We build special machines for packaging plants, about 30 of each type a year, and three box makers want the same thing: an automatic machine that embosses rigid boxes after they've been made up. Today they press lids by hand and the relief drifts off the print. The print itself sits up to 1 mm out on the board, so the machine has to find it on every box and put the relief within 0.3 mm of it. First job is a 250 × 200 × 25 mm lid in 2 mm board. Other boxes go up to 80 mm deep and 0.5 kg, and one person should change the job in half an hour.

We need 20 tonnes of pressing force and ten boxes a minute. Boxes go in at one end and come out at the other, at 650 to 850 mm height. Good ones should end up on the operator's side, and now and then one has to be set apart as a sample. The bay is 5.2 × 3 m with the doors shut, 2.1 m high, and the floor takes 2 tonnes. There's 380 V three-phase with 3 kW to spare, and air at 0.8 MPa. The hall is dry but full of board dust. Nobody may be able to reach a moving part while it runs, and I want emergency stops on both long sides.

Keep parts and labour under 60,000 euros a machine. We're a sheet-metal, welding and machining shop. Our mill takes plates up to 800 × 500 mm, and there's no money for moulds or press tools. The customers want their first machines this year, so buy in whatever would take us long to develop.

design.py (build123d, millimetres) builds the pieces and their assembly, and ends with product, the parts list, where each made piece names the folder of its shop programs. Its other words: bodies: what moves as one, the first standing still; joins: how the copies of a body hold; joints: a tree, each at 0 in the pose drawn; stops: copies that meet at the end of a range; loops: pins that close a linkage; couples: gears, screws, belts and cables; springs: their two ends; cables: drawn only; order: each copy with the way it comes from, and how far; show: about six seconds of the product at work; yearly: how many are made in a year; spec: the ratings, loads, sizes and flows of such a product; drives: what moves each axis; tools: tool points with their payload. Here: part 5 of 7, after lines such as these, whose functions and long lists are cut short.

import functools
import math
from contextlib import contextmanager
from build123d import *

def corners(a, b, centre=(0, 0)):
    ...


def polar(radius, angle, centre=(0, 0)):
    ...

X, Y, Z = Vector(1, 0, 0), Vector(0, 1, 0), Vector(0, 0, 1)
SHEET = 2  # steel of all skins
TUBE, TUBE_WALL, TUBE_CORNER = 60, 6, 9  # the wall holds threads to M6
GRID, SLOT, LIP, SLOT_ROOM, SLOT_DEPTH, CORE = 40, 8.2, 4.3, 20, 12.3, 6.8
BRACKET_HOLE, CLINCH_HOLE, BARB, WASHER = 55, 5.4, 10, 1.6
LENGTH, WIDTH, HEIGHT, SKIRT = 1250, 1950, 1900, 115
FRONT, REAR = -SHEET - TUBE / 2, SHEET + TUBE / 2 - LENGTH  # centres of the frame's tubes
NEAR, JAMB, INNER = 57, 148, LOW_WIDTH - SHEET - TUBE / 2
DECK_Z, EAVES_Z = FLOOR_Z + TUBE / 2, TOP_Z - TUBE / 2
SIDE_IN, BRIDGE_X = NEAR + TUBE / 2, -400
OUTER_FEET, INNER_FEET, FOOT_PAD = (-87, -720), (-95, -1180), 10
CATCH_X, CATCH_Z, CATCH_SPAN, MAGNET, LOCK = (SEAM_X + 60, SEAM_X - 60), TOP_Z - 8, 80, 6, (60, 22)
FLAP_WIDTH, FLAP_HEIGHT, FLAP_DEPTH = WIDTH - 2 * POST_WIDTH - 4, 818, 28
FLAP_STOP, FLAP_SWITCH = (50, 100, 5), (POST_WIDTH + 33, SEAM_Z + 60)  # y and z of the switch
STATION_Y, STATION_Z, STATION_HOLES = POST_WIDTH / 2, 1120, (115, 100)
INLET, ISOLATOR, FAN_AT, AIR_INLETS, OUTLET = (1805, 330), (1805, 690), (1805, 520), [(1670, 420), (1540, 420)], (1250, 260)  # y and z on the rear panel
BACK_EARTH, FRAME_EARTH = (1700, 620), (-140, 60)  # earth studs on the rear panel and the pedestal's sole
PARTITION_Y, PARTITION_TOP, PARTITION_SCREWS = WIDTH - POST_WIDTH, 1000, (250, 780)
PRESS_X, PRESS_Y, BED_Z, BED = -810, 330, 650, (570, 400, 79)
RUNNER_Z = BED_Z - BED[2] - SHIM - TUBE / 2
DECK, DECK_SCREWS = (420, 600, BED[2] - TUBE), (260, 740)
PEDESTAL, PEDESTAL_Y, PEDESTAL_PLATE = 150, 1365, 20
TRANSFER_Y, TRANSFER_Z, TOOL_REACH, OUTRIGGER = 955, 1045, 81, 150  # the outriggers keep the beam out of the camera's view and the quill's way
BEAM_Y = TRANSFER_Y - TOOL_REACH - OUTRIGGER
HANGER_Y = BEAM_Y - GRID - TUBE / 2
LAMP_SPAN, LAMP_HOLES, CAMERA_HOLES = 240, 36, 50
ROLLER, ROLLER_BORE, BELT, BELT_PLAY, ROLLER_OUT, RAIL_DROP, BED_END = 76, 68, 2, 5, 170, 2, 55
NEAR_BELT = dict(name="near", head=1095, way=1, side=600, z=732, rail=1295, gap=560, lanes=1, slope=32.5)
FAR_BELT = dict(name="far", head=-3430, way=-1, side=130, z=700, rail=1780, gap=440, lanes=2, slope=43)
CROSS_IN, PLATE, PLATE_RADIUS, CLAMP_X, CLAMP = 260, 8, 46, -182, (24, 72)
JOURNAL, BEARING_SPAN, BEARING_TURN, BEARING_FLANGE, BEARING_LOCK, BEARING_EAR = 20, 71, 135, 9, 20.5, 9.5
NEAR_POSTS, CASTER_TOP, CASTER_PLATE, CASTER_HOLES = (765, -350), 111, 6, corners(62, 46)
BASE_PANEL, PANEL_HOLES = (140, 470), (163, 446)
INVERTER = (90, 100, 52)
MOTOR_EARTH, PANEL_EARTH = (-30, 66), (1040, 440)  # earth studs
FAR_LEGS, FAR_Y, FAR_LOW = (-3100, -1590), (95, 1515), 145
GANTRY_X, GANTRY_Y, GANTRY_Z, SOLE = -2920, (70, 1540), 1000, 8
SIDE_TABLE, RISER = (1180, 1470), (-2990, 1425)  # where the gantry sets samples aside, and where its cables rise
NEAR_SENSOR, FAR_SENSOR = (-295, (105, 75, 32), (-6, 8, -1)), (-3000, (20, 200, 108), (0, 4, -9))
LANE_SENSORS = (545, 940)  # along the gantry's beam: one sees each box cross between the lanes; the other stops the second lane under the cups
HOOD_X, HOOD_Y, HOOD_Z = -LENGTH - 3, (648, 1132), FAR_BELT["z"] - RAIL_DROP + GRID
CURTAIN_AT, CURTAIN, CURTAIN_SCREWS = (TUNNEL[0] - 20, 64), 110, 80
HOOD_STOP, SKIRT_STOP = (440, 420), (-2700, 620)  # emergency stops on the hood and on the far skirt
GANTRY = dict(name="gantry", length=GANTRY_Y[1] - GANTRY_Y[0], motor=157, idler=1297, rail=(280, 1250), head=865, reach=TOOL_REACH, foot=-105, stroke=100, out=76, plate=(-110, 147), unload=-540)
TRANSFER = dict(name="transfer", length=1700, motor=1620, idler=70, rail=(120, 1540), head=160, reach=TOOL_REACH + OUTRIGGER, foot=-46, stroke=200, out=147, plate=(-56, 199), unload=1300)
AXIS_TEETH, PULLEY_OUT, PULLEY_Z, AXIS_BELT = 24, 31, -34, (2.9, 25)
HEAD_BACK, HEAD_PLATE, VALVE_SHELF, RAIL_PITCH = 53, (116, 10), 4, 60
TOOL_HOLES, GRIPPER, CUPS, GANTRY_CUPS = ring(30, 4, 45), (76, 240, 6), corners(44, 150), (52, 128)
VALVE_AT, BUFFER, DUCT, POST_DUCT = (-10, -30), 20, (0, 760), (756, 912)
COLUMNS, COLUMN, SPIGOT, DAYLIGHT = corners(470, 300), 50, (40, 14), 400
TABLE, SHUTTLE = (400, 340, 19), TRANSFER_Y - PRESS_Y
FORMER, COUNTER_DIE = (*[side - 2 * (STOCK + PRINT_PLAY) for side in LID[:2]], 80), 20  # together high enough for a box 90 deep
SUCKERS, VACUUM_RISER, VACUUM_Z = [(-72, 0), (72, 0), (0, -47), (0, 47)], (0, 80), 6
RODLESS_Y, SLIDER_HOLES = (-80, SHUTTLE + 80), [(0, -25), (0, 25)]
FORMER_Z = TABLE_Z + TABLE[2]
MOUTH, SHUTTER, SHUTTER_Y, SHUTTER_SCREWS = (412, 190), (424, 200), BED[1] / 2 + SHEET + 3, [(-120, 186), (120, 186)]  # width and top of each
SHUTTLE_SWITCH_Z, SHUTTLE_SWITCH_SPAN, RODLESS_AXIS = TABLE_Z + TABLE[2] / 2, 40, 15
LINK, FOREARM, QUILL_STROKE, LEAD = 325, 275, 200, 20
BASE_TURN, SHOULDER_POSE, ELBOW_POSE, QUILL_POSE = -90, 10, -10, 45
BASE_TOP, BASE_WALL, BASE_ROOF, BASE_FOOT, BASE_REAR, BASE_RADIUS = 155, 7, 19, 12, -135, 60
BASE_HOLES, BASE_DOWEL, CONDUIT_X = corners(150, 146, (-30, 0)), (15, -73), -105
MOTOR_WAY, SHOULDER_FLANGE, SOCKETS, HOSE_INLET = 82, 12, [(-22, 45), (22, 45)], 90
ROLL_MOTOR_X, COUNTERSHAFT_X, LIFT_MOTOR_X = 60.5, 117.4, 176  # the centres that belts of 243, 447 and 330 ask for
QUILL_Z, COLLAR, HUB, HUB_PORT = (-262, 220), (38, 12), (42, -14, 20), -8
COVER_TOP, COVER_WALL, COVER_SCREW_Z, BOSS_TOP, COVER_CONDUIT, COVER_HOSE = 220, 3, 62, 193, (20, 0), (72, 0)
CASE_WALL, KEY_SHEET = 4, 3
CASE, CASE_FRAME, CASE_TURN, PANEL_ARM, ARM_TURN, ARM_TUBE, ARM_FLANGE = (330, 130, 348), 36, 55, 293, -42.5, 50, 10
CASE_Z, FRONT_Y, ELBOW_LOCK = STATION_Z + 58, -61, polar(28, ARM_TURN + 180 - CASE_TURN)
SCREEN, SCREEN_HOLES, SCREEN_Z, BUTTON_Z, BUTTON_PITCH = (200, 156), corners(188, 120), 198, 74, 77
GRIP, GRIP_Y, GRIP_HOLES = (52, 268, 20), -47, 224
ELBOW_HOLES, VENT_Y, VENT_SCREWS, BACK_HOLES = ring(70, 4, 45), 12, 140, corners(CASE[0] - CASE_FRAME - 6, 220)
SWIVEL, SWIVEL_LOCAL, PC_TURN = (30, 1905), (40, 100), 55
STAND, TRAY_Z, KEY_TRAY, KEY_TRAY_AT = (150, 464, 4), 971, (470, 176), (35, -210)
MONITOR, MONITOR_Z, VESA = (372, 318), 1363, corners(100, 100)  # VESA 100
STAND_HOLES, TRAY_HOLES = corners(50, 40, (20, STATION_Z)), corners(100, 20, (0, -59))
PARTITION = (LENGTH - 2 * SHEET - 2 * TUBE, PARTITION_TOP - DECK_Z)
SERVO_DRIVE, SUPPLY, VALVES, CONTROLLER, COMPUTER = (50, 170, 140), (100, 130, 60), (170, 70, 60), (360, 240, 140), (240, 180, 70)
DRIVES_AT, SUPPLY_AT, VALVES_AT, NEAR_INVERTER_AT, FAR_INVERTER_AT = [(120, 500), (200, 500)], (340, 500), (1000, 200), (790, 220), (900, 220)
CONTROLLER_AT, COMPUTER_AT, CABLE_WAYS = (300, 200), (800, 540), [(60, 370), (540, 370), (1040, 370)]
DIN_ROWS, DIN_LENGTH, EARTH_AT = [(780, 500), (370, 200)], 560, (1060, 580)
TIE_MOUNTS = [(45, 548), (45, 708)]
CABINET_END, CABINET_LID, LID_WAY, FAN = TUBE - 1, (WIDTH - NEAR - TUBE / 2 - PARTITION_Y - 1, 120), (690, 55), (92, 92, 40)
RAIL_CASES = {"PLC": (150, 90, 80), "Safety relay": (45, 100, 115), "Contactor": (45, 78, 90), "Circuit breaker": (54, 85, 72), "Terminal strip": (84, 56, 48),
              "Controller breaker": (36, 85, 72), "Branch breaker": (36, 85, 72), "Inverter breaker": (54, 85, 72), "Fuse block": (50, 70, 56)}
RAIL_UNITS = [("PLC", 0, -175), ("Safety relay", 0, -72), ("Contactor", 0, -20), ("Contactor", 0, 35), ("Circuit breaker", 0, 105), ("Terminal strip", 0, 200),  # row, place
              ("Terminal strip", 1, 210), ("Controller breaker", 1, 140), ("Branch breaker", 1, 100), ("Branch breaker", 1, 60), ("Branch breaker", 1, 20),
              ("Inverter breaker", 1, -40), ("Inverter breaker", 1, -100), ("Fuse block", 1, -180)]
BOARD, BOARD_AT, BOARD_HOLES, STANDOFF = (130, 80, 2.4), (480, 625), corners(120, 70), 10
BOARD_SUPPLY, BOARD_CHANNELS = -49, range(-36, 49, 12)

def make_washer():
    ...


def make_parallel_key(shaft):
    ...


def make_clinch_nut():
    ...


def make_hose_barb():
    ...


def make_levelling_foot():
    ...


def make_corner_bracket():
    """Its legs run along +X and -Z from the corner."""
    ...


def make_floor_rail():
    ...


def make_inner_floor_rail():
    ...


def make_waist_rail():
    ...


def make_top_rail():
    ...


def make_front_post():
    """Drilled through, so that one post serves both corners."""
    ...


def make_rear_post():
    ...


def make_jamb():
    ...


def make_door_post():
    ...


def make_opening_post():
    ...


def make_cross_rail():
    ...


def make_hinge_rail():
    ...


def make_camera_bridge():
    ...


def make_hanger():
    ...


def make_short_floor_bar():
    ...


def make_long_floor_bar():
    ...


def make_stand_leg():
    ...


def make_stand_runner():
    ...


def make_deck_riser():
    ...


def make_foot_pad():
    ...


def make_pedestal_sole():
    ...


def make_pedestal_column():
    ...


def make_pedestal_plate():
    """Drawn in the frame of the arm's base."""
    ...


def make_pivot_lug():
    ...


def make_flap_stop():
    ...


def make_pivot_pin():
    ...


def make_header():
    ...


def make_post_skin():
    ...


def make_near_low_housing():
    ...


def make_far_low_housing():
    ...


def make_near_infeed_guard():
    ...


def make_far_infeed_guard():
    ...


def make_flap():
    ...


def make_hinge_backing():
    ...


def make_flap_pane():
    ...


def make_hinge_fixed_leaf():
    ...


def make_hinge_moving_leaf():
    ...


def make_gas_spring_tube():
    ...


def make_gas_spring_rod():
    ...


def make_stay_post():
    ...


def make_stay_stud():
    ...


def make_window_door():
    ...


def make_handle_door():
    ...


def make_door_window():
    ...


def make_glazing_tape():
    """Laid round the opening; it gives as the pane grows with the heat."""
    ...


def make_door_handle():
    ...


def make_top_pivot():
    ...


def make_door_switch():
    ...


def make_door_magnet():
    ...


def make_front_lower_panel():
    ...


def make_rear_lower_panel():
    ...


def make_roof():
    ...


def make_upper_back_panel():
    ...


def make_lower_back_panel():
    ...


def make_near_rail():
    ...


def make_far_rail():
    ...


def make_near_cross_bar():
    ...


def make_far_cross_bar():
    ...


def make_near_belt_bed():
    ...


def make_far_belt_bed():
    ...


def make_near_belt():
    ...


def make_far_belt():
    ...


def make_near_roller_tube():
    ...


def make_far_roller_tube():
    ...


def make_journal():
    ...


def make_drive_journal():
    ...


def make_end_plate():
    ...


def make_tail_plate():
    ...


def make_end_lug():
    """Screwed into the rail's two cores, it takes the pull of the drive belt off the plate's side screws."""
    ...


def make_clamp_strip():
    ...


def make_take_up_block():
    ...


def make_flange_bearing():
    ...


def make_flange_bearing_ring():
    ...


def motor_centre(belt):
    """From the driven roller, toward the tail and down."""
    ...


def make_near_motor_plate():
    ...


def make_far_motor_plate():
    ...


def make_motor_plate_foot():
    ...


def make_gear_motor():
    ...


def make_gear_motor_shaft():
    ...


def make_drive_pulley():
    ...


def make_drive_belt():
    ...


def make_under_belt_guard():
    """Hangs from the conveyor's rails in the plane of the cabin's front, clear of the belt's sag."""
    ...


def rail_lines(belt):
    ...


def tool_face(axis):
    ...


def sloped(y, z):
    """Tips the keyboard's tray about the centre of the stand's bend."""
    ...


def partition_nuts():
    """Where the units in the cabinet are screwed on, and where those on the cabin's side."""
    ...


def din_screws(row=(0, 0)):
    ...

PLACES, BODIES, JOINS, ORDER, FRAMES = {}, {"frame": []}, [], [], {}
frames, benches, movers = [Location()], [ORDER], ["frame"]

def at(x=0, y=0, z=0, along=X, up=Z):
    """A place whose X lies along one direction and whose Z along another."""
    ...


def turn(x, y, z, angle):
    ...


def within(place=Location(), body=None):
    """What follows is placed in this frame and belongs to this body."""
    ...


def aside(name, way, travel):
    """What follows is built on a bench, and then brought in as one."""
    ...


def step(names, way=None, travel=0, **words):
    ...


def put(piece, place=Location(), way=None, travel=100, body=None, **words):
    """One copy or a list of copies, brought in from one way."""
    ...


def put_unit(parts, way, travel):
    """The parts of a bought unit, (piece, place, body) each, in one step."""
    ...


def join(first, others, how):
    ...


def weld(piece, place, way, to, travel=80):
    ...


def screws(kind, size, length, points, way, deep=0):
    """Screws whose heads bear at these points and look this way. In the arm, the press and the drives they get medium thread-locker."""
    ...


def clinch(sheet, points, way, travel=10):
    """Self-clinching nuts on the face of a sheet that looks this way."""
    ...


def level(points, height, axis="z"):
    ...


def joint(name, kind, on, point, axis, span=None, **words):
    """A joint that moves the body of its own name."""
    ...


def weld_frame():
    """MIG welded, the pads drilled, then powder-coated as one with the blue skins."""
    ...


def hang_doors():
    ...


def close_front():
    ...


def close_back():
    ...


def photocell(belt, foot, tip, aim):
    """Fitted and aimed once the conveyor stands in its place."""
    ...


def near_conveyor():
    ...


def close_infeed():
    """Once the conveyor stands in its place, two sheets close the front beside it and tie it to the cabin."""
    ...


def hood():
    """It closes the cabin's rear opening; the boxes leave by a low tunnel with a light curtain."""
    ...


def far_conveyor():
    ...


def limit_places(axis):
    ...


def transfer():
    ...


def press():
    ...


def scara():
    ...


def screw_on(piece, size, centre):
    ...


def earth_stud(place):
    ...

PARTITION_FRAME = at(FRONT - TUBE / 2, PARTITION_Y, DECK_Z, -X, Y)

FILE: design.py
def switchgear():
    with within(PARTITION_FRAME):
        benches.append([])
        wall, (bay_side, cabin_side) = put("Partition"), partition_nuts()
        clinch(wall, level(bay_side, 0), -Z)
        clinch(wall, level(cabin_side, SHEET), Z, 180)
        weld("Cabinet floor", at(0, SHEET, 0, X, -Y), Z, wall)
        strip = weld("Cabinet strip", at(PARTITION[0], 0, 3 * SHEET), X, wall)
        lid = weld("Cabinet lid", at(0, PARTITION[1] + SHEET, 0, X, -Y), Y, [wall, strip], 130)
        join(put("Trunk bush", at(LID_WAY[0], PARTITION[1] + SHEET, LID_WAY[1], X, Y), Y, 20), lid, "snap")
        with within(at(0, 0, SHEET)):
            join(wall, put("Trunk bush", [at(*p) for p in CABLE_WAYS], Z, 20), "snap")
            earth_stud(at(*EARTH_AT, 0, -Y))
            for centre in DRIVES_AT:
                screw_on("Servo drive", SERVO_DRIVE, centre)
            screw_on("Power supply", SUPPLY, SUPPLY_AT)
            for centre in (NEAR_INVERTER_AT, FAR_INVERTER_AT):
                screw_on("Belt inverter", INVERTER, centre)
            for k, centre in enumerate(DIN_ROWS):
                with aside(f"DIN rail {k + 1}", Z, 60), within(at(*centre)):
                    rail = put("DIN rail")
                    for piece, row, x in RAIL_UNITS:
                        if row == k:
                            join(put(piece, at(x), Z, 30), rail, "snap")
                screws("Button", 4, 6, level(din_screws(centre), 1), Z)
            with within(at(*BOARD_AT, -SHEET)):
                join(wall, put("Board spacer", [at(*p) for p in BOARD_HOLES], -Z, 20), "press")
                put("Valve board", at(0, 0, STANDOFF), Z, 30)
                screws("Cap", 3, 8, level(BOARD_HOLES, STANDOFF + BOARD[2]), Z)
        with within(at(0, 0, 0, -X, -Z)):
            for piece, size, (u, v) in (("Arm controller", CONTROLLER, CONTROLLER_AT), ("Vision PC", COMPUTER, COMPUTER_AT), ("Valve island", VALVES, VALVES_AT)):
                screw_on(piece, size, (-u, v))
            put("Tie mount", [at(-u, v) for u, v in TIE_MOUNTS], Z, 20)
            screws("Button", 4, 8, [(-u, v, 3) for u, v in TIE_MOUNTS], Z)
        ORDER.append({"group": "switchgear", "steps": benches.pop()})
    step(["@switchgear"], path=[[0, -80, 0], [0, 0, 720], [0, -260, 0], [1300, 0, 0]])
    for x, way in ((FRONT - TUBE / 2 - SHEET, -X), (REAR + TUBE / 2 + SHEET, X)):
        screws("Cap", 6, 10, [(x, WIDTH - NEAR, z) for z in PARTITION_SCREWS], way)


def vision():
    with within(at(BRIDGE_X, TRANSFER_Y, EAVES_Z, X, -Z)):
        put("Camera", at(), Z, 60)
        put("Light bar", [at(0, d * LAMP_SPAN / 2) for d in (-1, 1)], Z, 60)
        screws("Cap", 5, 10, [(0, d * CAMERA_HOLES / 2, 5) for d in (-1, 1)] + [(0, side * LAMP_SPAN / 2 + d * LAMP_HOLES, 5) for side in (-1, 1) for d in (-1, 1)], Z)


def inlets():
    with within(at(-LENGTH, 0, 0, -Y, -X)):
        for piece, nut, (y, z) in (("Isolator", "Button nut", ISOLATOR), ("Mains gland", "Gland nut", INLET)):
            put(piece, at(-y, z), Z, 60)
            put(nut, at(-y, z, -SHEET - 6), -Z, 50)
        join(put("Trunk bush", at(-OUTLET[0], OUTLET[1]), Z, 20), "Lower back panel-1", "snap")
        for y, z in AIR_INLETS:  # the second sets the force of the press
            put("Air unit", at(-y, z), Z, 40)
            screws("Cap", 5, 10, [(d * 30 - y, z, -SHEET) for d in (-1, 1)], -Z)


CASE_FRAME_AT = turn(*polar(PANEL_ARM, ARM_TURN, (ARM_FLANGE, STATION_Y)), CASE_Z, CASE_TURN)
PC_FRAME = turn(*SWIVEL, 0, PC_TURN) * at(-SWIVEL_LOCAL[0], -SWIVEL_LOCAL[1])
TRAY_FRAME = sloped(-STAND[2], TRAY_Z + 2 * STAND[2])


def operator_panel():
    width, depth, height = CASE
    with aside("support arm", X, 60):
        plate = put("Arm flange", at(0, STATION_Y, STATION_Z, Y, X))
        weld("Support arm", turn(ARM_FLANGE, STATION_Y, STATION_Z, ARM_TURN), X, plate)
    screws("Cap", 6, 20, level(corners(*STATION_HOLES, (STATION_Y, STATION_Z)), ARM_FLANGE, "x"), X)
    with aside("operator panel", Vector(*polar(1, ARM_TURN), 0), 60), within(CASE_FRAME_AT):
        bottom = put("Case bottom", at(0, 0, 0, Z, -X))
        put("Arm elbow", at(), -Z, 30)
        screws("Cap", 6, 16, level(ELBOW_HOLES, CASE_WALL), Z, CASE_FRAME)
        join(put("Case bush", at(0, 0, CASE_FRAME), Z, 50), bottom, "snap")
        low = [put("Case corner", at(d * width / 2, 0, 0, X * -d), X * d, 30) for d in (-1, 1)]
        join(bottom, low, "glue")
        sides = []
        for d, corner in zip((-1, 1), low):
            with aside(f"case side {len(sides) + 1}", Z, 30), within(at(d * width / 2, 0, height / 2, X * -d, Z * -d)):
                sides.append(put("Case side"))
                put("Case handle", at(0, GRIP_Y - GRIP[2] / 2, 0, -X, Y), -X, 30)
                screws("Cap", 6, 14, [(CASE_WALL, GRIP_Y, k * GRIP_HOLES / 2) for k in (-1, 1)], X, CASE_FRAME)
                put("Vent grille", at(0, VENT_Y, 0, -Y, -X), -X, 20)
                screws("Button", 4, 8, [(-4, VENT_Y, k * VENT_SCREWS / 2) for k in (-1, 1)], -X)
            join(corner, sides[-1], "glue")
        with aside("case front", Z, 330), within(at(0, FRONT_Y, 0, X, -Y)):
            put("Case front", at(0, 0, -3))
            put_unit([(piece, at(0, SCREEN_Z)) for piece in ("Touch screen", "Touch glass")], Z, 50)
            screws("Cap", 3, 6, [(x, SCREEN_Z + y, -3) for x, y in SCREEN_HOLES], -Z)
            for d, piece in zip((-1, 0, 1), ("Start button", "Emergency stop", "Stop button")):
                put(piece, at(d * BUTTON_PITCH, BUTTON_Z), Z, 60)
                put("Button nut", at(d * BUTTON_PITCH, BUTTON_Z, -9), -Z, 50)
        with aside("case top", Z, 30):
            top = put("Case top", at(0, 0, height, -Z, X))
            high = [put("Case corner", at(d * width / 2, 0, height, X * -d, -Z), X * d, 30) for d in (-1, 1)]
        for corner, side in zip(high, sides):
            join(corner, [top, side], "glue")
        put("Case back", at(0, depth / 2, height / 2, X, Y), Y, 30)
        screws("Button", 4, 10, [(x, depth / 2 + 3, height / 2 + z) for x, z in BACK_HOLES], Y)
    with within(CASE_FRAME_AT):
        screws("Set", 8, 20, [(*ELBOW_LOCK, STATION_Z - CASE_Z - ARM_TUBE / 2 - 20)], -Z)


def pc_station():
    centre = (WIDTH - STATION_Y, STATION_Z)
    swivel = put_unit([("Swivel wall part", at(0, *centre, Y, X), "frame"), ("Swivel arm", PC_FRAME, "pc swivel")], X, 60)
    screws("Cap", 6, 16, level(corners(*STATION_HOLES, centre), 6, "x"), X)
    joint("pc swivel", "hinge", "frame", (*SWIVEL, STATION_Z), Z, [0, 100], holds_by=swivel)
    with within(PC_FRAME, "pc swivel"):
        with aside("monitor", -Y, 60):
            put("Monitor stand", at(-STAND[0] / 2, STAND[2], TRAY_Z, X, -Y))
            top = TRAY_Z + STAND[2] + KEY_SHEET
            with within(TRAY_FRAME):
                tray = put("Keyboard tray", at(KEY_TRAY_AT[0] - KEY_TRAY[0] / 2, KEY_TRAY_AT[1], top - KEY_SHEET), -Y, 300)
                screws("Button", 4, 8, level(TRAY_HOLES, top), Z)
            put_unit([(piece, at(0, 0, MONITOR_Z, X, -Y)) for piece in ("Monitor", "Monitor glass")], -Y, 40)
            screws("Button", 4, 12, [(x, STAND[2], MONITOR_Z + z) for x, z in VESA], Y)
        screws("Button", 6, 12, level(STAND_HOLES, 0, "y"), -Y)
        with within(TRAY_FRAME):
            join(tray, [put("Keyboard", at(KEY_TRAY_AT[0] - 36, -142, top), Z, 30), put("Mouse", at(KEY_TRAY_AT[0] + 198, -150, top), Z, 30)], "rests")

CABLES = []
POWER, SIGNAL, SERVO, ENCODER, AIR, VACUUM, EARTH = "black rubber", "#6f757b plastic", "#d9701c plastic", "#5b3f8f plastic", "#3d7fb8 plastic", "#e6eaec plastic", "green plastic"


# Ties and clips, which hold the cables to the frame every 300, are left off


def on(frame, *points, body="frame"):
    """Points of a cable, given in a frame; a fourth to sixth number is the way that the cable runs there."""
    place = lambda p: (frame * Location(Vector(p))).position
    return [(body, place(p[:3]), (place(p[3:]) - place((0, 0, 0))).normalized() if len(p) > 3 else None) for p in map(tuple, points)]


def run(*points):
    return on(Location(), *points)


def corner_room(points):
    """The legs between a cable's points, and how far a bend of radius 1 reaches along them from each corner."""
    legs = [b[1] - a[1] for a, b in zip(points, points[1:])]
    return legs, [0, *(0 if way else math.tan(math.radians(a.get_angle(b)) / 2) for (_, _, way), a, b in zip(points[1:], legs, legs[1:])), 0]


def eased(points, radius):
    """Of two corners that lie too close for bends of this radius one is left out, and the longer run beside them slants across; a hairpin keeps both."""
    legs, room = corner_room(points)
    for k in sorted(range(1, len(legs) - 1), key=lambda k: legs[k].length):
        if room[k] and room[k + 1] and legs[k].length < radius * (room[k] + room[k + 1]) and legs[k - 1].get_angle(legs[k + 1]) < 150:
            gone = k + (legs[k + 1].length > legs[k - 1].length)
            return eased(points[:gone] + points[gone + 1:], radius)
    return points


def cable(diameter, finish, *stretches):
    """Straight from point to point, with bends of three diameters' radius or more."""
    points, through = eased([p for stretch in stretches for p in stretch], 3 * diameter), []
    legs, room = corner_room(points)
    for k, (body, point, way) in enumerate(points):
        if way or room[k] < 0.001:
            through.append((body, point, way or legs[max(k - 1, 0)].normalized()))
        else:
            radius = min(diameter * max(4, 2 / room[k]), *(0.96 * legs[n].length / (room[n] + room[n + 1]) for n in (k - 1, k)))
            through += [(body, point + leg.normalized() * side * radius * room[k], leg.normalized()) for side, leg in zip((-1, 1), legs[k - 1:])]
    CABLES.append({"d": diameter, "finish": finish, "through": [[body, [round(v, 1) for v in point], [round(v, 3) for v in way]] for body, point, way in through]})


def bay(*points):
    return on(PARTITION_FRAME, *points)


def plug(size, centre, count, k, lane):
    """From plug k of a unit in the bay to the trunk, in which each cable keeps its lane: (height, distance from the partition)."""
    u, v, front = centre[0] + (k - (count - 1) / 2) * size[0] / (count + 0.3), centre[1] - size[1] / 4, size[2] + SHEET
    return bay((u, v, front), (u, v, front + 24), (u, lane[0], front + 24), *[(u, *lane)] * (abs(front + 24 - lane[1]) > 1))


def rail_edge(unit, offset, side):
    """A terminal on the upper or lower side of a unit on the DIN rails."""
    piece, row, x = RAIL_UNITS[unit]
    return DIN_ROWS[row][0] + x + offset, DIN_ROWS[row][1] + side * RAIL_CASES[piece][1] / 2


def terminal(unit, offset, lane):
    """From a unit on the DIN rails to the trunk, which runs between them."""
    u, v = rail_edge(unit, offset, (-1, 1)[RAIL_UNITS[unit][1]])
    return bay((u, v, 30), (u, lane[0], 30), *[(u, *lane)] * (abs(30 - lane[1]) > 1))


def jumper(first, second, lane, diameter=6, finish=POWER):
    cable(diameter, finish, terminal(*first, lane), terminal(*second, lane)[::-1])


def board_terminal(x, side, lane):
    u, v, low, out = BOARD_AT[0] + x, BOARD_AT[1] + side * (BOARD[1] / 2 - 4), STANDOFF + 6, 92 + 3 * side
    return bay((u, v, low), (u, v + side * 30, low), (u, v + side * 30, out), (u, lane[0], out), *[(u, *lane)] * (abs(out - lane[1]) > 1))


def through_way(way, du, lane, out):
    """From the trunk through a hole in the partition, so far into the cabin."""
    u = CABLE_WAYS[way][0] + du
    return bay((u, *lane), (u, lane[0], -out))


def cabin_plug(size, centre, count, k):
    """Out of plug k of a unit on the cabin's side of the partition."""
    u, v = centre[0] + (k - (count - 1) / 2) * size[0] / (count + 0.3), centre[1] - size[1] / 4
    return bay((u, v, -size[2]), (u, v, -size[2] - 50))


def square_up(stretch, *moves):
    """Goes on from the end of a stretch, one coordinate at a time: ("x", -300), ("z", 900), ..."""
    points = list(stretch)
    for axis, value in moves:
        points += run([value if name == axis else v for name, v in zip("xyz", points[-1][1])])
    return points


def to_cabin_plug(way, du, lane, end):
    """Through the partition, and round to a plug on its other side."""
    return square_up(through_way(way, du, lane, PARTITION_Y - end[1][1].Y), ("x", end[0][1].X)) + end[::-1]


def from_island(port, route):
    """From a port of the valve island onto a route that comes through the partition."""
    start, (x, y, z) = cabin_plug(VALVES, VALVES_AT, 8, port), route[1][1]
    u, v, _ = start[1][1]
    return start + run(*[(u, v, z)] * (abs(u - x) > 60), (x, v, z)) + route[1 + (y > v - 30):]


PLC, RELAY, FIRST_CONTACTOR, SECOND_CONTACTOR, BREAKER, TERMINALS, INLET_TERMINALS, ARM_BREAKER, SUPPLY_BREAKER = range(9)
DRIVE_BREAKERS, INVERTER_BREAKERS, FUSES = (9, 10), (11, 12), 13
TRUNK = CABLE_WAYS[0][1]


def wire_bay():
    y, z = INLET
    lane, inside = (TRUNK - 75, y - PARTITION_Y), 110 - LENGTH
    cable(12, POWER, run((-LENGTH - 120, WIDTH + 130, 6), (-LENGTH - 120, y, 6), (-LENGTH - 120, y, z), (inside, y, z), (inside, y, DECK_Z + lane[0])), terminal(INLET_TERMINALS, 30, lane)[::-1])
    lane = (TRUNK - 61, lane[1])
    cable(10, POWER, terminal(INLET_TERMINALS, 10, lane), run((inside, y, DECK_Z + lane[0]), (inside, y, ISOLATOR[1] - 8), (48 - LENGTH, y, ISOLATOR[1] - 8)))
    lane = (TRUNK + 40, lane[1])
    cable(10, POWER, run((48 - LENGTH, y, ISOLATOR[1] + 5), (inside + 30, y, ISOLATOR[1] + 5), (inside + 30, y, DECK_Z + lane[0])), terminal(BREAKER, 15, lane)[::-1])
    jumper((INLET_TERMINALS, -10), (TERMINALS, 23), (TRUNK - 49, 30), 5)  # neutral
    jumper((INLET_TERMINALS, -30), (TERMINALS, 29), (TRUNK - 42, 30), 5, EARTH)
    for k, pair in enumerate((((BREAKER, -8), (SECOND_CONTACTOR, 12)), ((SECOND_CONTACTOR, -12), (FIRST_CONTACTOR, -12)), ((FIRST_CONTACTOR, 12), (TERMINALS, -32)), ((RELAY, 5), (FIRST_CONTACTOR, 0)), ((RELAY, -5), (SECOND_CONTACTOR, 0)), ((RELAY, -19), (PLC, 60)))):
        jumper(*pair, (TRUNK + 55 - 9 * k, 30), *((8, POWER) if k < 3 else (4, SIGNAL)))
    jumper((BREAKER, 0), (SUPPLY_BREAKER, 8), (TRUNK - 35, 40))
    for k, unit in enumerate((ARM_BREAKER, *DRIVE_BREAKERS, *INVERTER_BREAKERS)):
        jumper((TERMINALS, 8 * k - 22), (unit, 8), (TRUNK - 35, 48 + 7 * k))
    cable(4, EARTH, terminal(TERMINALS, 38, (TRUNK + 60, 30)), bay((EARTH_AT[0], TRUNK + 60, 30), (EARTH_AT[0], EARTH_AT[1] - 45, 30), (EARTH_AT[0], EARTH_AT[1] - 17, 5)))
    x, y, z = PRESS_X + FRAME_EARTH[0], PEDESTAL_Y + FRAME_EARTH[1], DECK_Z + FOOT_PAD
    for k, lug in enumerate((run((x, y + 60, z + 25), (x, y + 17, z + 3)), run((30 - LENGTH, BACK_EARTH[0], BACK_EARTH[1] - 45), (SHEET + 3 - LENGTH, BACK_EARTH[0], BACK_EARTH[1] - 17)))):
        lane = (TRUNK + 24, 36 + 5 * k)
        cable(4, EARTH, terminal(TERMINALS, 35 + 6 * k, lane), square_up(through_way(2, 8 * k - 4, lane, PARTITION_Y - lug[0][1].Y), ("x", lug[0][1].X)), lug)
    drives = [(SERVO_DRIVE, centre, 2, 0) for centre in DRIVES_AT]
    for k, (breaker, unit) in enumerate(zip((*DRIVE_BREAKERS, INVERTER_BREAKERS[0], SUPPLY_BREAKER), (*drives, (INVERTER, FAR_INVERTER_AT, 3, 0), (SUPPLY, SUPPLY_AT, 5, 0)))):
        lane = (TRUNK - 55, 60 + 9 * k)
        cable(7, POWER, terminal(breaker, -8, lane), plug(*unit, lane)[::-1])

    lane = (TRUNK - 64, 50)
    cable(6, SIGNAL, plug(SUPPLY, SUPPLY_AT, 5, 2, lane), terminal(FUSES, 21, lane)[::-1])
    for k, unit in enumerate(((PLC, -65), (RELAY, 0))):
        jumper((FUSES, 15 - 5 * k), unit, (TRUNK + 25, 50 + 6 * k), 4, SIGNAL)
    lane = (TRUNK + 25, 95)
    cable(4, SIGNAL, terminal(FUSES, 5, lane), board_terminal(BOARD_SUPPLY, -1, lane)[::-1])
    lane, (y, z) = (TRUNK - 70, 90), FAN_AT
    cable(4, SIGNAL, terminal(FUSES, 0, lane), run((80 - LENGTH, PARTITION_Y + lane[1], DECK_Z + lane[0]), (80 - LENGTH, y + 30, z - 38), (SHEET + FAN[2] - LENGTH, y + 30, z - 38)))
    for k, x in enumerate(BOARD_CHANNELS):
        lane = (TRUNK + 30 + 3 * (k % 2), 98 + 3 * (k // 2))
        cable(3, SIGNAL, terminal(PLC, 3 * k - 61, lane), board_terminal(x, -1, lane)[::-1])
    coils = cabin_plug(VALVES, VALVES_AT, 8, 0)
    for k, x in enumerate(BOARD_CHANNELS[:5]):
        lane = (TRUNK - 24 - 3 * (k % 2), 98 + 3 * (k // 2))
        cable(3, SIGNAL, board_terminal(x, 1, lane), to_cabin_plug(2, 3 * k - 6, lane, coils))
    lane = (TRUNK - 19, 92)  # dump valve, lock valve and the common of the press valves
    cable(5, SIGNAL, terminal(RELAY, 9, lane), to_cabin_plug(2, 12, lane, coils))
    for k, unit in enumerate((*drives, (INVERTER, FAR_INVERTER_AT, 3, 1))):
        lane = (TRUNK + 42, 110 + 7 * k)
        cable(5, SIGNAL, terminal(PLC, 12 * k - 35, lane), plug(*unit, lane)[::-1])
    for k, unit in enumerate(drives):  # safe torque off, and the supply that keeps the drive awake
        for n, start in enumerate(((RELAY, 13 + 4 * k), (FUSES, -5 - 5 * k))):
            lane = (TRUNK + 35 - 6 * n, 125 + 6 * k)
            cable(4, SIGNAL, terminal(*start, lane), plug(*unit, lane)[::-1])
    lane = (TRUNK + 4, 30)  # the arm controller's thick supply slants up to the partition's hole
    cable(8, POWER, terminal(ARM_BREAKER, -8, lane)[:1], to_cabin_plug(1, -20, lane, cabin_plug(CONTROLLER, CONTROLLER_AT, 5, 0)))
    for k, (start, diameter) in enumerate((((PLC, 5), 5), ((RELAY, -13), 5), ((FUSES, -15), 4)), 1):
        lane = (TRUNK - 7 * k, 40 + 4 * k)
        cable(diameter, SIGNAL, terminal(*start, lane), to_cabin_plug(1, 9 * k - 20, lane, cabin_plug(CONTROLLER, CONTROLLER_AT, 5, 1)))
    lane = (TRUNK + 15, 70)
    cable(5, SIGNAL, terminal(FUSES, -20, lane), to_cabin_plug(1, 15, lane, cabin_plug(COMPUTER, COMPUTER_AT, 6, 0)))
    end = cabin_plug(CONTROLLER, CONTROLLER_AT, 5, 2)
    cable(5, SIGNAL, square_up(cabin_plug(COMPUTER, COMPUTER_AT, 6, 1), ("z", 520), ("y", end[1][1].Y), ("x", end[0][1].X)), end[::-1])

    x, ((y, z), (second, _)) = -LENGTH - 30, AIR_INLETS
    cable(12, AIR, run((x - 50, WIDTH + 130, 6), (x - 50, y + 90, 6), (x, y + 90, z), (x, y + 38, z)))
    cable(12, AIR, run((x, y - 38, z), (x, second + 38, z)))
    for port, y, out in ((7, y, 90), (6, second, 125)):
        u, v, w = cabin_plug(VALVES, VALVES_AT, 8, port)[0][1]
        cable(12, AIR, run((-LENGTH, y, z, 1, 0, 0), (u - 45, v - out, w + 15, 1, 0, -0.3), (u, v - 30, w, 0, 1, 0), (u, v, w)))


def wire_arm():
    base, forearm = FRAMES["base"], FRAMES["forearm"]
    elbow = lambda *points: on(forearm, *points, body="elbow")
    gland, top = (CONDUIT_X, 0, BASE_TOP), (*COVER_CONDUIT, COVER_TOP)
    arch = lambda d: on(base, (CONDUIT_X + d[0], d[1], BASE_TOP + 260, 0, 0, 1)) + on(base * turn(0, 0, 0, SHOULDER_POSE - BASE_TURN), (130, 50 + d[1], 640 + d[0], 1, -0.3, 0), body="shoulder") + elbow((top[0] - d[0], d[1], COVER_TOP + 60, 0, 0, -1))
    cable(28, POWER, on(base, (CONDUIT_X, 0, BASE_TOP + 10)), arch((0, 0)), elbow((top[0], 0, COVER_TOP + 10)))  # the conduit
    for k, ((y, z), finish) in enumerate(zip(SOCKETS, (SERVO, ENCODER))):
        end, side = on(base, (BASE_REAR - 68, y, z), (BASE_REAR - 10, y, z)), 1 - 2 * k
        cable(11, finish, square_up(cabin_plug(CONTROLLER, CONTROLLER_AT, 5, 3 + k), ("z", 250 + 16 * k), ("x", end[0][1].X)), end)
        cable(5, finish, on(base, (BASE_REAR + 10, y, z), (-95, y, z), (-75, 0, 66 + 12 * k), (-34, 0, 66 + 12 * k)))
        for n, way in enumerate(([(0, -48, 135), (0, -48, 90 + 6 * side), (0, -34, 90 + 6 * side)], [(ROLL_MOTOR_X, 42, 175), (ROLL_MOTOR_X, 42, 141 + 6 * side), (ROLL_MOTOR_X, 24, 141 + 6 * side)], [(110, 0, 190), (110, 0, 161 + 6 * side), (LIFT_MOTOR_X - 34, 0, 161 + 6 * side)])):
            d = polar(6, 51 * (3 * k + n))
            cable(4.5, finish, on(base, (BASE_REAR + 10, y, z + 4 * n - 4), (CONDUIT_X + d[0], y, z + 4 * n - 4), (CONDUIT_X + d[0], d[1], BASE_TOP - 50)), arch(d), elbow((top[0] - d[0], d[1], COVER_TOP - 30), *way))
    (x, _), end = COVER_HOSE, on(base, (BASE_REAR - 50, 0, HOSE_INLET), (CONDUIT_X, 0, HOSE_INLET))
    quill = lambda *points: on(forearm * at(FOREARM), *points, body="quill")
    cable(6, VACUUM, square_up(cabin_plug(VALVES, VALVES_AT, 8, 1), ("z", 590), ("y", end[0][1].Y), ("x", end[0][1].X)), end, arch((0, 0)), elbow((top[0], 0, COVER_TOP - 28), (x, 0, COVER_TOP - 28), (x, 0, COVER_TOP + 10, 0, 0, 1), (170, 0, 345, 1, 0, 0)),
          quill((0, 0, QUILL_Z[1] + 10, 0, 0, -1), (0, 0, QUILL_Z[0] + BARB)))
    for (u, v), angle in zip(CUPS, (180, 270, 0, 90)):
        port, z = polar(1, angle), QUILL_Z[0] + HUB_PORT
        rise = polar(HUB[0] / 2 + BARB + 18, angle)
        cable(6, VACUUM, quill((*polar(HUB[0] / 2 + BARB, angle), z, *port, 0), (*rise, z + 18, 0, 0, 1), ((rise[0] + u) / 2, (rise[1] + v) / 2, z + 38, u - rise[0], v - rise[1], 0), (u, v, QUILL_Z[0] + HUB[1] + 20, 0, 0, -1)))

def wire_axis(axis, k, feed, fixed, loop):
    """feed(n, lane) leads cable n onto the beam; the energy chain is made fast at fixed, and turns at loop."""
    name, frame, head, shelf, out = axis["name"], FRAMES[axis["name"]], axis["head"], axis["plate"][1], axis["reach"]
    beam, carried = (lambda *points: on(frame, *points)), (lambda *points: on(frame * at(head), *points, body=name))
    tool = lambda *points: on(frame * at(head, -out, tool_face(axis) - GRIPPER[2]), *points, body=f"{name} lift")
    inward, low, high = math.copysign(1, axis["idler"] - axis["motor"]), GRID + 11, shelf + VALVE_SHELF + 11
    lanes = [(TRUNK - 15 + 6 * n, 140 - 9 * k) for n in range(6)]
    for n, finish in enumerate((SERVO, ENCODER)):
        x, z = axis["motor"] - inward * (65 + 20 * n), 138 + 12 * n
        cable(5.5, finish, plug(SERVO_DRIVE, DRIVES_AT[k], 2, 1, lanes[n]), feed(n, lanes[n]), beam((x, 16 + 8 * n, GRID + 14), (x, -PULLEY_OUT, GRID + 14), (x, -PULLEY_OUT, z), (axis["motor"] - inward * 34, -PULLEY_OUT, z)))
    bend = (high + 28 - low) / 2
    lower_run = lambda y, start: beam((start - 25, y, low), (start, y, low, 1, 0, 0), (loop, y, low, 1, 0, 0), (loop + bend, y, low + bend, 0, 0, 1))
    chain = lambda y, late=20: lower_run(y, fixed + late) + carried((loop - head if loop - head < 400 else 220, y, low + 2 * bend, -1, 0, 0), (70, y, high, -1, 0, -0.3))
    cable(22, POWER, chain(GRID / 2, 0)[1:])  # the energy chain, round and without its links
    valve, switch = (*VALVE_AT, high + 19), (-95, VALVE_AT[1], shelf - 25)
    air = from_island(4, feed(2, lanes[2]))
    if axis is GANTRY:  # by way of its own regulator
        port = (GRID + 32, 115)
        cable(6, AIR, air, beam((215, port[0], GRID + 21), (215, *port), (168, *port)))
        air = beam((102, *port), (75, *port), (75, port[0], low), (110, GRID + 8, low), (fixed, GRID + 8, low))
    cable(6, AIR, air, chain(GRID / 2 - 5, 60), carried((valve[0] + 33, *valve[1:], -1, 0, 0)))
    for n, x in enumerate(BOARD_CHANNELS[6:] if axis is GANTRY else BOARD_CHANNELS[5:6]):  # the coils of the ejector and of the gantry's lift valve
        over = high + 27 - 6 * n
        cable(4, SIGNAL, board_terminal(x, 1, lanes[3 + n]), feed(3 + n, lanes[3 + n]), chain(GRID / 2 + 4 * n), carried((-60, 0, high + 10), (-150, 0, over), (-150, valve[1], over), (valve[0] - 115, valve[1], over)))
    cable(5, SIGNAL, terminal(PLC, 25 + 5 * k, lanes[5]), feed(5, lanes[5]), chain(GRID / 2 + 7), carried((-60, 0, high + 4), (-142, 0, high + 4), (-142, valve[1], high - 10), (-142, *switch[1:]), (switch[0] - 21, *switch[1:])))
    cable(4, VACUUM, carried((valve[0] - 28, valve[1] - 13, valve[2] - 12, 0, -1, 0), (-70, -TOOL_REACH - 4, shelf, 0, 0, -1), (switch[0], switch[1] - 14, switch[2], 0, 1, 0)))
    branch = carried((switch[0], switch[1], shelf - GRID), (switch[0], switch[1], shelf - 70))
    if axis is GANTRY:
        cable(4, SIGNAL, branch, carried((switch[0], -out, shelf - 90), (switch[0], -out, axis["foot"] + 70), (-41.5, -out, axis["foot"] + 70)))  # on to the reed switches
        for side, z in ((-1, axis["foot"] + 14), (1, axis["foot"] + axis["stroke"] + 14)):
            cable(6, AIR, carried((valve[0] + side * 16, valve[1] - 24, valve[2], 0, -1, 0), (side * 62, -out, shelf - 10, 0, 0, -1), (side * 68, -out, z + 18, 0, 0, -1), (side * 41.5, -out, z, -side, 0, 0)))
    else:  # the electric lift: its orders from the PLC, and its motor's supply from the safety relay
        cable(4, SIGNAL, branch, carried((switch[0], -120, shelf - 80), (58, -120, shelf - 80), (58, 23 - out, shelf - 80)))
        cable(5, POWER, terminal(RELAY, 21, lanes[4]), feed(4, lanes[4]), chain(GRID / 2 + 4), carried((25, -10, high + 3), (70, -80, high), (70, -120, shelf - 50), (70, 23 - out, shelf - 50)))
    for n, (u, v) in enumerate([(x, 0) for x in GANTRY_CUPS] if axis is GANTRY else CUPS):
        side = 1 if n in (1, 2) else -1
        bulge = 150 if axis is GANTRY else 105
        cable(6, VACUUM, carried((valve[0] + side * 25, valve[1] - 13, valve[2] - 12, side, -1, 0), (side * bulge, v / 2 - out - 30, -20, 0, 0, -1)), tool((u + side * 12 + (side < 0 < u) * -60, v - 36 * (u > 40), 75, -side, 0, -1), (u, v, 26, 0, 0, -1)))


def wire_beam(axis, lead, sensors=()):
    """One lead from the PLC runs behind the beam, with a branch to each limit switch and sensor."""
    stations = sorted([(x, 8, -GRID - 9) for x in limit_places(axis)] + [(x, 52, -GRID - 8) for x in sensors], reverse=axis is GANTRY)
    branch = lambda x, y, z: on(FRAMES[axis["name"]], (x, GRID + (30 if sensors else 7), z), (x, y, z))
    cable(5, SIGNAL, lead, branch(*stations[0]))
    for first, second in zip(stations, stations[1:]):
        cable(4, SIGNAL, branch(*first)[::-1], branch(*second))


def to_far_conveyor(n, lane, x):
    """Out through the back panel, and along the floor frame of the far conveyor."""
    y, z = polar(22, 30 * n, OUTLET)
    return square_up(through_way(2, 4 * n - 22, lane, PARTITION_Y - y), ("z", z), ("x", x))


def up_the_riser(n, lane, z):
    """Through the side table, beside the gantry's far post."""
    x, y = polar(17, 50 * n, RISER)
    return square_up(to_far_conveyor(n, lane, x), ("y", y), ("z", z))


def wire_field():
    wire_axis(TRANSFER, 0, lambda n, lane: square_up(through_way(0, 7 * n - 18, lane, 60), ("z", EAVES_Z - 95 - 8 * n), ("x", BRIDGE_X - 45), ("y", HANGER_Y + 7 * n - 20), ("z", TRANSFER_Z + GRID + 14), ("y", BEAM_Y - 16 - 8 * (n % 2))), 850, 950)
    lane = (TRUNK + 8, 70)
    wire_beam(TRANSFER, square_up(terminal(PLC, 50, lane) + through_way(0, 24, lane, 60), ("z", EAVES_Z - 145), ("x", BRIDGE_X + 45), ("y", BEAM_Y - GRID - 7), ("z", TRANSFER_Z - GRID - 9)))
    wire_axis(GANTRY, 1, lambda n, lane: square_up(up_the_riser(n, lane, GANTRY_Z + GRID + 14 + 7 * (n > 1)), ("y", GANTRY_Y[0] + DUCT[1] + (60 if n < 2 else 10)), *[("x", GANTRY_X - 16 - 8 * n)] * (n < 2)), DUCT[1] + 15, 1140)
    box = lambda belt: run(*[(belt["head"] + belt["way"] * motor_centre(belt)[0], belt["side"] + PLATE + 115, belt["z"] + motor_centre(belt)[1] - drop) for drop in (100, 68)])
    lane, end = (TRUNK - 22, 80), box(FAR_BELT)
    cable(8, POWER, plug(INVERTER, FAR_INVERTER_AT, 3, 2, lane), square_up(to_far_conveyor(7, lane, end[0][1].X), ("y", end[0][1].Y)), end)
    lane, end = (TRUNK + 20, 62), box(NEAR_BELT)
    cable(8, POWER, plug(INVERTER, NEAR_INVERTER_AT, 3, 2, lane), square_up(through_way(0, -6, lane, PARTITION_Y - end[0][1].Y), ("z", end[0][1].Z), ("x", end[0][1].X)), end[1:])
    for k, (start, diameter, finish) in enumerate((((INVERTER_BREAKERS[1], -8), 7, POWER), ((PLC, 20), 5, SIGNAL))):
        lane = (TRUNK + 20, 40 + 10 * k)
        cable(diameter, finish, terminal(*start, lane), plug(INVERTER, NEAR_INVERTER_AT, 3, k, lane)[::-1])
    stud = lambda belt: run(*[(belt["head"] + belt["way"] * (motor_centre(belt)[0] + MOTOR_EARTH[0] - back), belt["side"] + PLATE + out, belt["z"] + motor_centre(belt)[1] + MOTOR_EARTH[1]) for back, out in ((40, 20), (17, 3))])
    panel = run(*[(NEAR_POSTS[0] + GRID / 2 - out, PANEL_EARTH[0], PANEL_EARTH[1] + up) for out, up in ((25, 45), (3, 17))])
    lane, end = (TRUNK - 8, 30), stud(NEAR_BELT)
    cable(4, EARTH, terminal(TERMINALS, 32, lane), square_up(through_way(0, 20, lane, PARTITION_Y - PANEL_EARTH[0]), ("z", panel[0][1].Z)), panel)
    cable(4, EARTH, square_up(panel[::-1], ("z", end[0][1].Z), ("y", end[0][1].Y + 60)), end)
    lane, end = (TRUNK - 5, 30), stud(FAR_BELT)
    cable(4, EARTH, terminal(TERMINALS, 26, lane), square_up(to_far_conveyor(9, lane, end[0][1].X), ("y", end[0][1].Y)), end)
    sleeve = on(at(GANTRY_X, GANTRY_Y[0] - GRID / 2, GANTRY_Z + GRID), (-GRID / 2, 30, 14, 0, -1, 0), (8, -5, 6, 0.8, -0.4, -1), (14, 0, -45, 0, 0, -1), (14, 0, POST_DUCT[1] - GANTRY_Z - GRID - 10, 0, 0, -1))
    cable(12, POWER, sleeve)  # spiral wrap between the two ducts
    for k, (belt, (foot, tip, _)) in enumerate(((NEAR_BELT, NEAR_SENSOR), (FAR_BELT, FAR_SENSOR))):
        lane, top = (TRUNK - 22, 55 + 8 * k), Vector(foot, rail_lines(belt)[0], belt["z"] - RAIL_DROP + GRID)
        if belt is FAR_BELT:  # over the gantry, and down its near post
            lead = square_up(to_far_conveyor(8, lane, RISER[0]), ("y", RISER[1]), ("z", GANTRY_Z + GRID + 14), ("y", GANTRY_Y[0] + DUCT[1] + 8), ("x", GANTRY_X - GRID / 2)) + sleeve
            lead = square_up(lead, ("z", POST_DUCT[0] - 10), ("y", belt["side"] - 12), ("x", foot))
        else:
            lead = square_up(through_way(0, 0, lane, PARTITION_Y - 1300), ("x", foot + 60), ("z", BASE_PANEL[1] + 30), ("y", belt["side"] - 12))
        cable(4, SIGNAL, terminal(PLC, 35 + 10 * k, lane), square_up(lead, ("z", top.Z + 50)), run(top + Vector(tip) * 0.6 + Z * 40, top + Vector(tip) + Z * 10))
    lane = (TRUNK - 13, 63)
    wire_beam(GANTRY, terminal(PLC, 55, lane) + up_the_riser(6, lane, GANTRY_Z - GRID - 9), LANE_SENSORS)
    lane, (x, z) = (TRUNK - 2, 72), SKIRT_STOP
    cable(5, SIGNAL, terminal(RELAY, -16, lane), square_up(to_far_conveyor(10, lane, x), ("z", z), ("y", sum(FAR_Y) - 48)))
    lane, x, z = (TRUNK + 5, 72), HOOD_X - HOOD_STOP[0], HOOD_Z + HOOD_STOP[1]
    entry = square_up(to_far_conveyor(11, lane, x), ("y", SIDE_TABLE[0] - 5), ("z", z), ("y", HOOD_Y[1] - 25))
    curtains = [run((x - 85, y, z), (x - 85, y, HOOD_Z + CURTAIN_AT[1] + 43), (HOOD_X - CURTAIN_AT[0] + 150, y, HOOD_Z + CURTAIN_AT[1] + 43)) for y in (HOOD_Y[1] - 7, HOOD_Y[0] + 7)]
    cable(6, SIGNAL, terminal(RELAY, -2, lane), entry, curtains[0])  # its spare cores go on to the other curtain and the stop button
    cable(4, SIGNAL, curtains[0][::-1], curtains[1])
    cable(4, SIGNAL, curtains[1][::-1], run((x - 85, HOOD_Y[0] + 66, z), (x, HOOD_Y[0] + 66, z), (x, HOOD_Y[0] + 46, z)))

    for k, (port, diameter, z, radius) in enumerate(((2, 12, 264, 88), (2, 12, 574, 88), (5, 6, 100, 80))):  # the last frees the fall lock
        cable(diameter, AIR, square_up(cabin_plug(VALVES, VALVES_AT, 8, port), ("z", BED_Z + DAYLIGHT + BED[2] + max(z, 240)), ("y", PRESS_Y + 200 * (k == 2)),
                                       *[("z", BED_Z + DAYLIGHT + BED[2] + z), ("y", PRESS_Y)] * (k == 2), ("x", PRESS_X - radius)))
    beside, far_end, behind = PRESS_X - BED[0] / 2 - 45, PRESS_Y + RODLESS_Y[1], PRESS_Y - BED[1] / 2 - 30
    low = lambda port, z: square_up(cabin_plug(VALVES, VALVES_AT, 8, port), ("z", z))
    cable(6, AIR, square_up(low(3, RUNNER_Z), ("x", beside), ("y", behind), ("z", BED_Z + RODLESS_AXIS), ("x", PRESS_X), ("y", PRESS_Y + RODLESS_Y[0])))
    cable(6, AIR, square_up(low(3, RUNNER_Z + 12), ("y", far_end + 185), ("z", BED_Z + RODLESS_AXIS), ("x", PRESS_X), ("y", far_end)))
    lane = (TRUNK + 12, 48)  # the shuttle's reed switches
    cable(5, SIGNAL, terminal(PLC, 65, lane), square_up(through_way(2, 22, lane, PARTITION_Y - far_end - 125), ("z", BED_Z + RODLESS_AXIS), ("x", PRESS_X + 18), ("y", far_end)))
    lane = (TRUNK + 4, 48)  # the ram's reed switches
    cable(5, SIGNAL, terminal(PLC, 70, lane), square_up(through_way(2, 24, lane, PARTITION_Y - PRESS_Y - 300), ("x", beside), ("z", BED_Z + 640), ("y", PRESS_Y), ("x", PRESS_X - 80)))
    lane = (TRUNK - 6, 48)  # the switch that says that the shuttle is in
    cable(5, SIGNAL, terminal(RELAY, -9, lane), square_up(through_way(2, 24, lane, PARTITION_Y - behind + 8), ("z", BED_Z + RODLESS_AXIS + 8), ("x", PRESS_X), ("y", behind + 45), ("z", BED_Z + SHUTTLE_SWITCH_Z - 9)))
    x, y, z = -DECK[0] / 2 - 35, SHUTTER_Y + 35, FORMER_Z + VACUUM_Z  # the former's hose hangs in a loop beside the deck
    bed, moving = at(PRESS_X, PRESS_Y, BED_Z), at(PRESS_X, TRANSFER_Y, BED_Z)
    cable(6, VACUUM, square_up(low(5, 300), ("x", PRESS_X + x - 20), ("y", PRESS_Y + y + 200), ("z", BED_Z - 35)), on(bed, (x, y + SHUTTLE / 2, -35), (x, y + SHUTTLE / 2, -60, 0, 0, -1), (x, y + 0.75 * SHUTTLE, -310, 0, 1, 0)),
          on(moving, (x, y, -60, 0, 0, 1), (x, y, z), (VACUUM_RISER[0], y, z), body="shuttle"), on(moving, (VACUUM_RISER[0], FORMER[1] / 2 + BARB, z), body="table"))

    def from_bay(unit, offset, k):
        """Up through the cabinet's lid, to under the roof."""
        (u, v), (x, w) = rail_edge(unit, offset, 1), polar(14, 90 * k, LID_WAY)
        return bay((u, v, 30), (u, PARTITION[1] - 130, 30), (x, PARTITION[1] - 50, w), (x, EAVES_Z - DECK_Z - 12 - 9 * k, w))

    switches = [(x, y) for y, xs in ((WIDTH - 14, CATCH_X), (14, CATCH_X[::-1])) for x in xs]
    drop = lambda x, y, d: run((x + d, y, CATCH_Z - 11), (x + d, y, EAVES_Z - 12), (x + d, WIDTH / 2 + math.copysign(WIDTH / 2 - 110, y - WIDTH / 2), EAVES_Z - 12))
    cable(5, SIGNAL, from_bay(RELAY, 5, 0), drop(*switches[0], 6)[::-1])
    for first, second in zip(switches, switches[1:]):
        cable(5, SIGNAL, drop(*first, -6), drop(*second, 6)[::-1])
    y, z = WIDTH - FLAP_SWITCH[0], FLAP_SWITCH[1]
    cable(5, SIGNAL, square_up(from_bay(RELAY, 0, 3), ("x", FRONT - 75), ("y", y - 45), ("z", z), ("x", 12 - FLAP_DEPTH), ("y", y - 11)))
    for k, (unit, offset) in enumerate(((RELAY, -5), (PLC, 40))):  # emergency stop; screen and buttons
        y, (u, v, w) = STATION_Y + 7 * k - 3.5, ((0, FRONT_Y + 48, BUTTON_Z), (40, FRONT_Y + 34, SCREEN_Z))[k]
        arm = on(turn(ARM_FLANGE, y, STATION_Z, ARM_TURN), (0, 0, 0), (PANEL_ARM, 0, 0))
        cable(6, SIGNAL, square_up(from_bay(unit, offset, k + 1), ("x", FRONT - 62), ("y", y), ("z", STATION_Z)), arm, on(CASE_FRAME_AT, (7 * k - 3.5, 0, CASE_FRAME + 16), *[(u, 30, w)] * k, (u, v, w)))
    for d in (-1, 1):  # start and stop, on spare cores of the screen's cable
        cable(5, SIGNAL, on(CASE_FRAME_AT, (40 + 4 * d, FRONT_Y + 34, SCREEN_Z - 6), (40 + 4 * d, 16, SCREEN_Z - 6), (d * BUTTON_PITCH, 16, BUTTON_Z), (d * BUTTON_PITCH, FRONT_Y + 48, BUTTON_Z)))
    cable(4, SIGNAL, on(CASE_FRAME_AT, (0, FRONT_Y + 48, BUTTON_Z - 5), (0, 8, BUTTON_Z - 5), (-BUTTON_PITCH, 8, BUTTON_Z - 5), (-BUTTON_PITCH, FRONT_Y + 48, BUTTON_Z - 5)))  # reset, on spare cores of the stop's cable
    for k, y in enumerate((TRANSFER_Y, TRANSFER_Y - LAMP_SPAN / 2, TRANSFER_Y + LAMP_SPAN / 2)):  # camera and lights
        start = square_up(cabin_plug(COMPUTER, COMPUTER_AT, 6, 2 + k), ("z", EAVES_Z - 60 - 8 * k), ("x", BRIDGE_X - 70 + 8 * k))
        cable(5.5, POWER, square_up(start, ("y", y + 45 * bool(k)), ("z", EAVES_Z - 20), *([("y", y + 22)] if k else [("x", BRIDGE_X - 16)])))
    station = lambda *points: on(PC_FRAME, *points, body="pc swivel")
    y = WIDTH - STATION_Y
    cable(7, POWER, square_up(cabin_plug(COMPUTER, COMPUTER_AT, 6, 5), ("z", STATION_Z), ("x", FRONT - 80), ("y", y)), run((14, y, STATION_Z, 1, 0, 0)), station((-95, 20, STATION_Z + 60, 0, -0.3, 1), (-95, -15, MONITOR_Z - 110, 0, 0, 1)))
    top = TRAY_Z + STAND[2] + KEY_SHEET + 9
    for x, y, port in ((KEY_TRAY_AT[0] - 150, -80, -45), (KEY_TRAY_AT[0] + 198, -96, 45)):
        on_tray = on(PC_FRAME * TRAY_FRAME, (x, y, top, 0, 1, 0), (x - port / 2, -52, top, -port, 0, 0), (1.5 * port, -52, top, -port, 0, 0), body="pc swivel")
        cable(3.5, POWER, on_tray, station((port, -45, top + 40, 0, 0, 1), (port, -15, MONITOR_Z - 110, 0, 0, 1)))


with aside("cabin frame", Z, 10):
    weld_frame()
switchgear()
press()
scara()
transfer()
vision()
close_back()
close_front()
hang_doors()
operator_panel()
pc_station()
near_conveyor()
photocell(NEAR_BELT, *NEAR_SENSOR)
close_infeed()
far_conveyor()
photocell(FAR_BELT, *FAR_SENSOR)
hood()
wire_bay()
wire_arm()
wire_field()


def copies(name, piece):
    return [place * piece for place in PLACES[name]]


if __name__ == "__main__":
    assembly = Compound(children=[
        *copies("Washer", make_washer()),  # Washer
        *copies("Parallel key 5", make_parallel_key(14)),  # Parallel key 5
        *copies("Parallel key 6", make_parallel_key(JOURNAL)),  # Parallel key 6
        *copies("Clinch nut", make_clinch_nut()),  # Clinch nut
        *copies("Hose barb", make_hose_barb()),  # Hose barb
        *copies("Levelling foot", make_levelling_foot()),  # Levelling foot
        *copies("Corner bracket", make_corner_bracket()),  # Corner bracket
        *copies("Floor rail", make_floor_rail()),  # Floor rail
        *copies("Inner floor rail", make_inner_floor_rail()),  # Inner floor rail
        *copies("Waist rail", make_waist_rail()),  # Waist rail
        *copies("Top rail", make_top_rail()),  # Top rail
        *copies("Front post", make_front_post()),  # Front post
        *copies("Rear post", make_rear_post()),  # Rear post
        *copies("Jamb", make_jamb()),  # Jamb
        *copies("Door post", make_door_post()),  # Door post
        *copies("Opening post", make_opening_post()),  # Opening post
        *copies("Cross rail", make_cross_rail()),  # Cross rail
        *copies("Hinge rail", make_hinge_rail()),  # Hinge rail
        *copies("Camera bridge", make_camera_bridge()),  # Camera bridge
        *copies("Hanger", make_hanger()),  # Hanger
        *copies("Short floor bar", make_short_floor_bar()),  # Short floor bar
        *copies("Long floor bar", make_long_floor_bar()),  # Long floor bar
        *copies("Stand leg", make_stand_leg()),  # Stand leg
        *copies("Stand runner", make_stand_runner()),  # Stand runner
        *copies("Deck riser", make_deck_riser()),  # Deck riser
        *copies("Foot pad", make_foot_pad()),  # Foot pad
        *copies("Pedestal sole", make_pedestal_sole()),  # Pedestal sole
        *copies("Pedestal column", make_pedestal_column()),  # Pedestal column
        *copies("Pedestal plate", make_pedestal_plate()),  # Pedestal plate
        *copies("Pivot lug", make_pivot_lug()),  # Pivot lug
        *copies("Flap stop", make_flap_stop()),  # Flap stop
        *copies("Pivot pin", make_pivot_pin()),  # Pivot pin
        *copies("Header", make_header()),  # Header
        *copies("Post skin", make_post_skin()),  # Post skin
        *copies("Near low housing", make_near_low_housing()),  # Near low housing
        *copies("Far low housing", make_far_low_housing()),  # Far low housing
        *copies("Near infeed guard", make_near_infeed_guard()),  # Near infeed guard
        *copies("Far infeed guard", make_far_infeed_guard()),  # Far infeed guard
        *copies("Under-belt guard", make_under_belt_guard()),  # Under-belt guard
        *copies("Flap", make_flap()),  # Flap
        *copies("Hinge backing", make_hinge_backing()),  # Hinge backing
        *copies("Flap pane", make_flap_pane()),  # Flap pane
        *copies("Hinge fixed leaf", make_hinge_fixed_leaf()),  # Hinge fixed leaf
        *copies("Hinge moving leaf", make_hinge_moving_leaf()),  # Hinge moving leaf
        *copies("Gas spring tube", make_gas_spring_tube()),  # Gas spring tube
        *copies("Gas spring rod", make_gas_spring_rod()),  # Gas spring rod
        *copies("Stay post", make_stay_post()),  # Stay post
        *copies("Stay stud", make_stay_stud()),  # Stay stud
        *copies("Window door", make_window_door()),  # Window door
        *copies("Handle door", make_handle_door()),  # Handle door
        *copies("Door window", make_door_window()),  # Door window
        *copies("Glazing tape", make_glazing_tape()),  # Glazing tape
        *copies("Door handle", make_door_handle()),  # Door handle
        *copies("Top pivot", make_top_pivot()),  # Top pivot
        *copies("Door switch", make_door_switch()),  # Door switch
        *copies("Door magnet", make_door_magnet()),  # Door magnet
        *copies("Front lower panel", make_front_lower_panel()),  # Front lower panel
        *copies("Rear lower panel", make_rear_lower_panel()),  # Rear lower panel
        *copies("Roof", make_roof()),  # Roof
        *copies("Upper back panel", make_upper_back_panel()),  # Upper back panel
        *copies("Lower back panel", make_lower_back_panel()),  # Lower back panel
        *copies("Near rail", make_near_rail()),  # Near rail
        *copies("Far rail", make_far_rail()),  # Far rail
        *copies("Near cross bar", make_near_cross_bar()),  # Near cross bar
        *copies("Far cross bar", make_far_cross_bar()),  # Far cross bar
        *copies("Near belt bed", make_near_belt_bed()),  # Near belt bed
        *copies("Far belt bed", make_far_belt_bed()),  # Far belt bed
        *copies("Near belt", make_near_belt()),  # Near belt
        *copies("Far belt", make_far_belt()),  # Far belt
        *copies("Near roller tube", make_near_roller_tube()),  # Near roller tube
        *copies("Far roller tube", make_far_roller_tube()),  # Far roller tube
        *copies("Journal", make_journal()),  # Journal
        *copies("Drive journal", make_drive_journal()),  # Drive journal
        *copies("End plate", make_end_plate()),  # End plate
        *copies("Tail plate", make_tail_plate()),  # Tail plate
        *copies("End lug", make_end_lug()),  # End lug
        *copies("Clamp strip", make_clamp_strip()),  # Clamp strip
        *copies("Take-up block", make_take_up_block()),  # Take-up block
        *copies("Flange bearing", make_flange_bearing()),  # Flange bearing
        *copies("Flange bearing ring", make_flange_bearing_ring()),  # Flange bearing ring
        *copies("Near motor plate", make_near_motor_plate()),  # Near motor plate
        *copies("Far motor plate", make_far_motor_plate()),  # Far motor plate
        *copies("Motor plate foot", make_motor_plate_foot()),  # Motor plate foot
        *copies("Gear motor", make_gear_motor()),  # Gear motor
        *copies("Gear motor shaft", make_gear_motor_shaft()),  # Gear motor shaft
        *copies("Drive pulley", make_drive_pulley()),  # Drive pulley
        *copies("Drive belt", make_drive_belt()),  # Drive belt
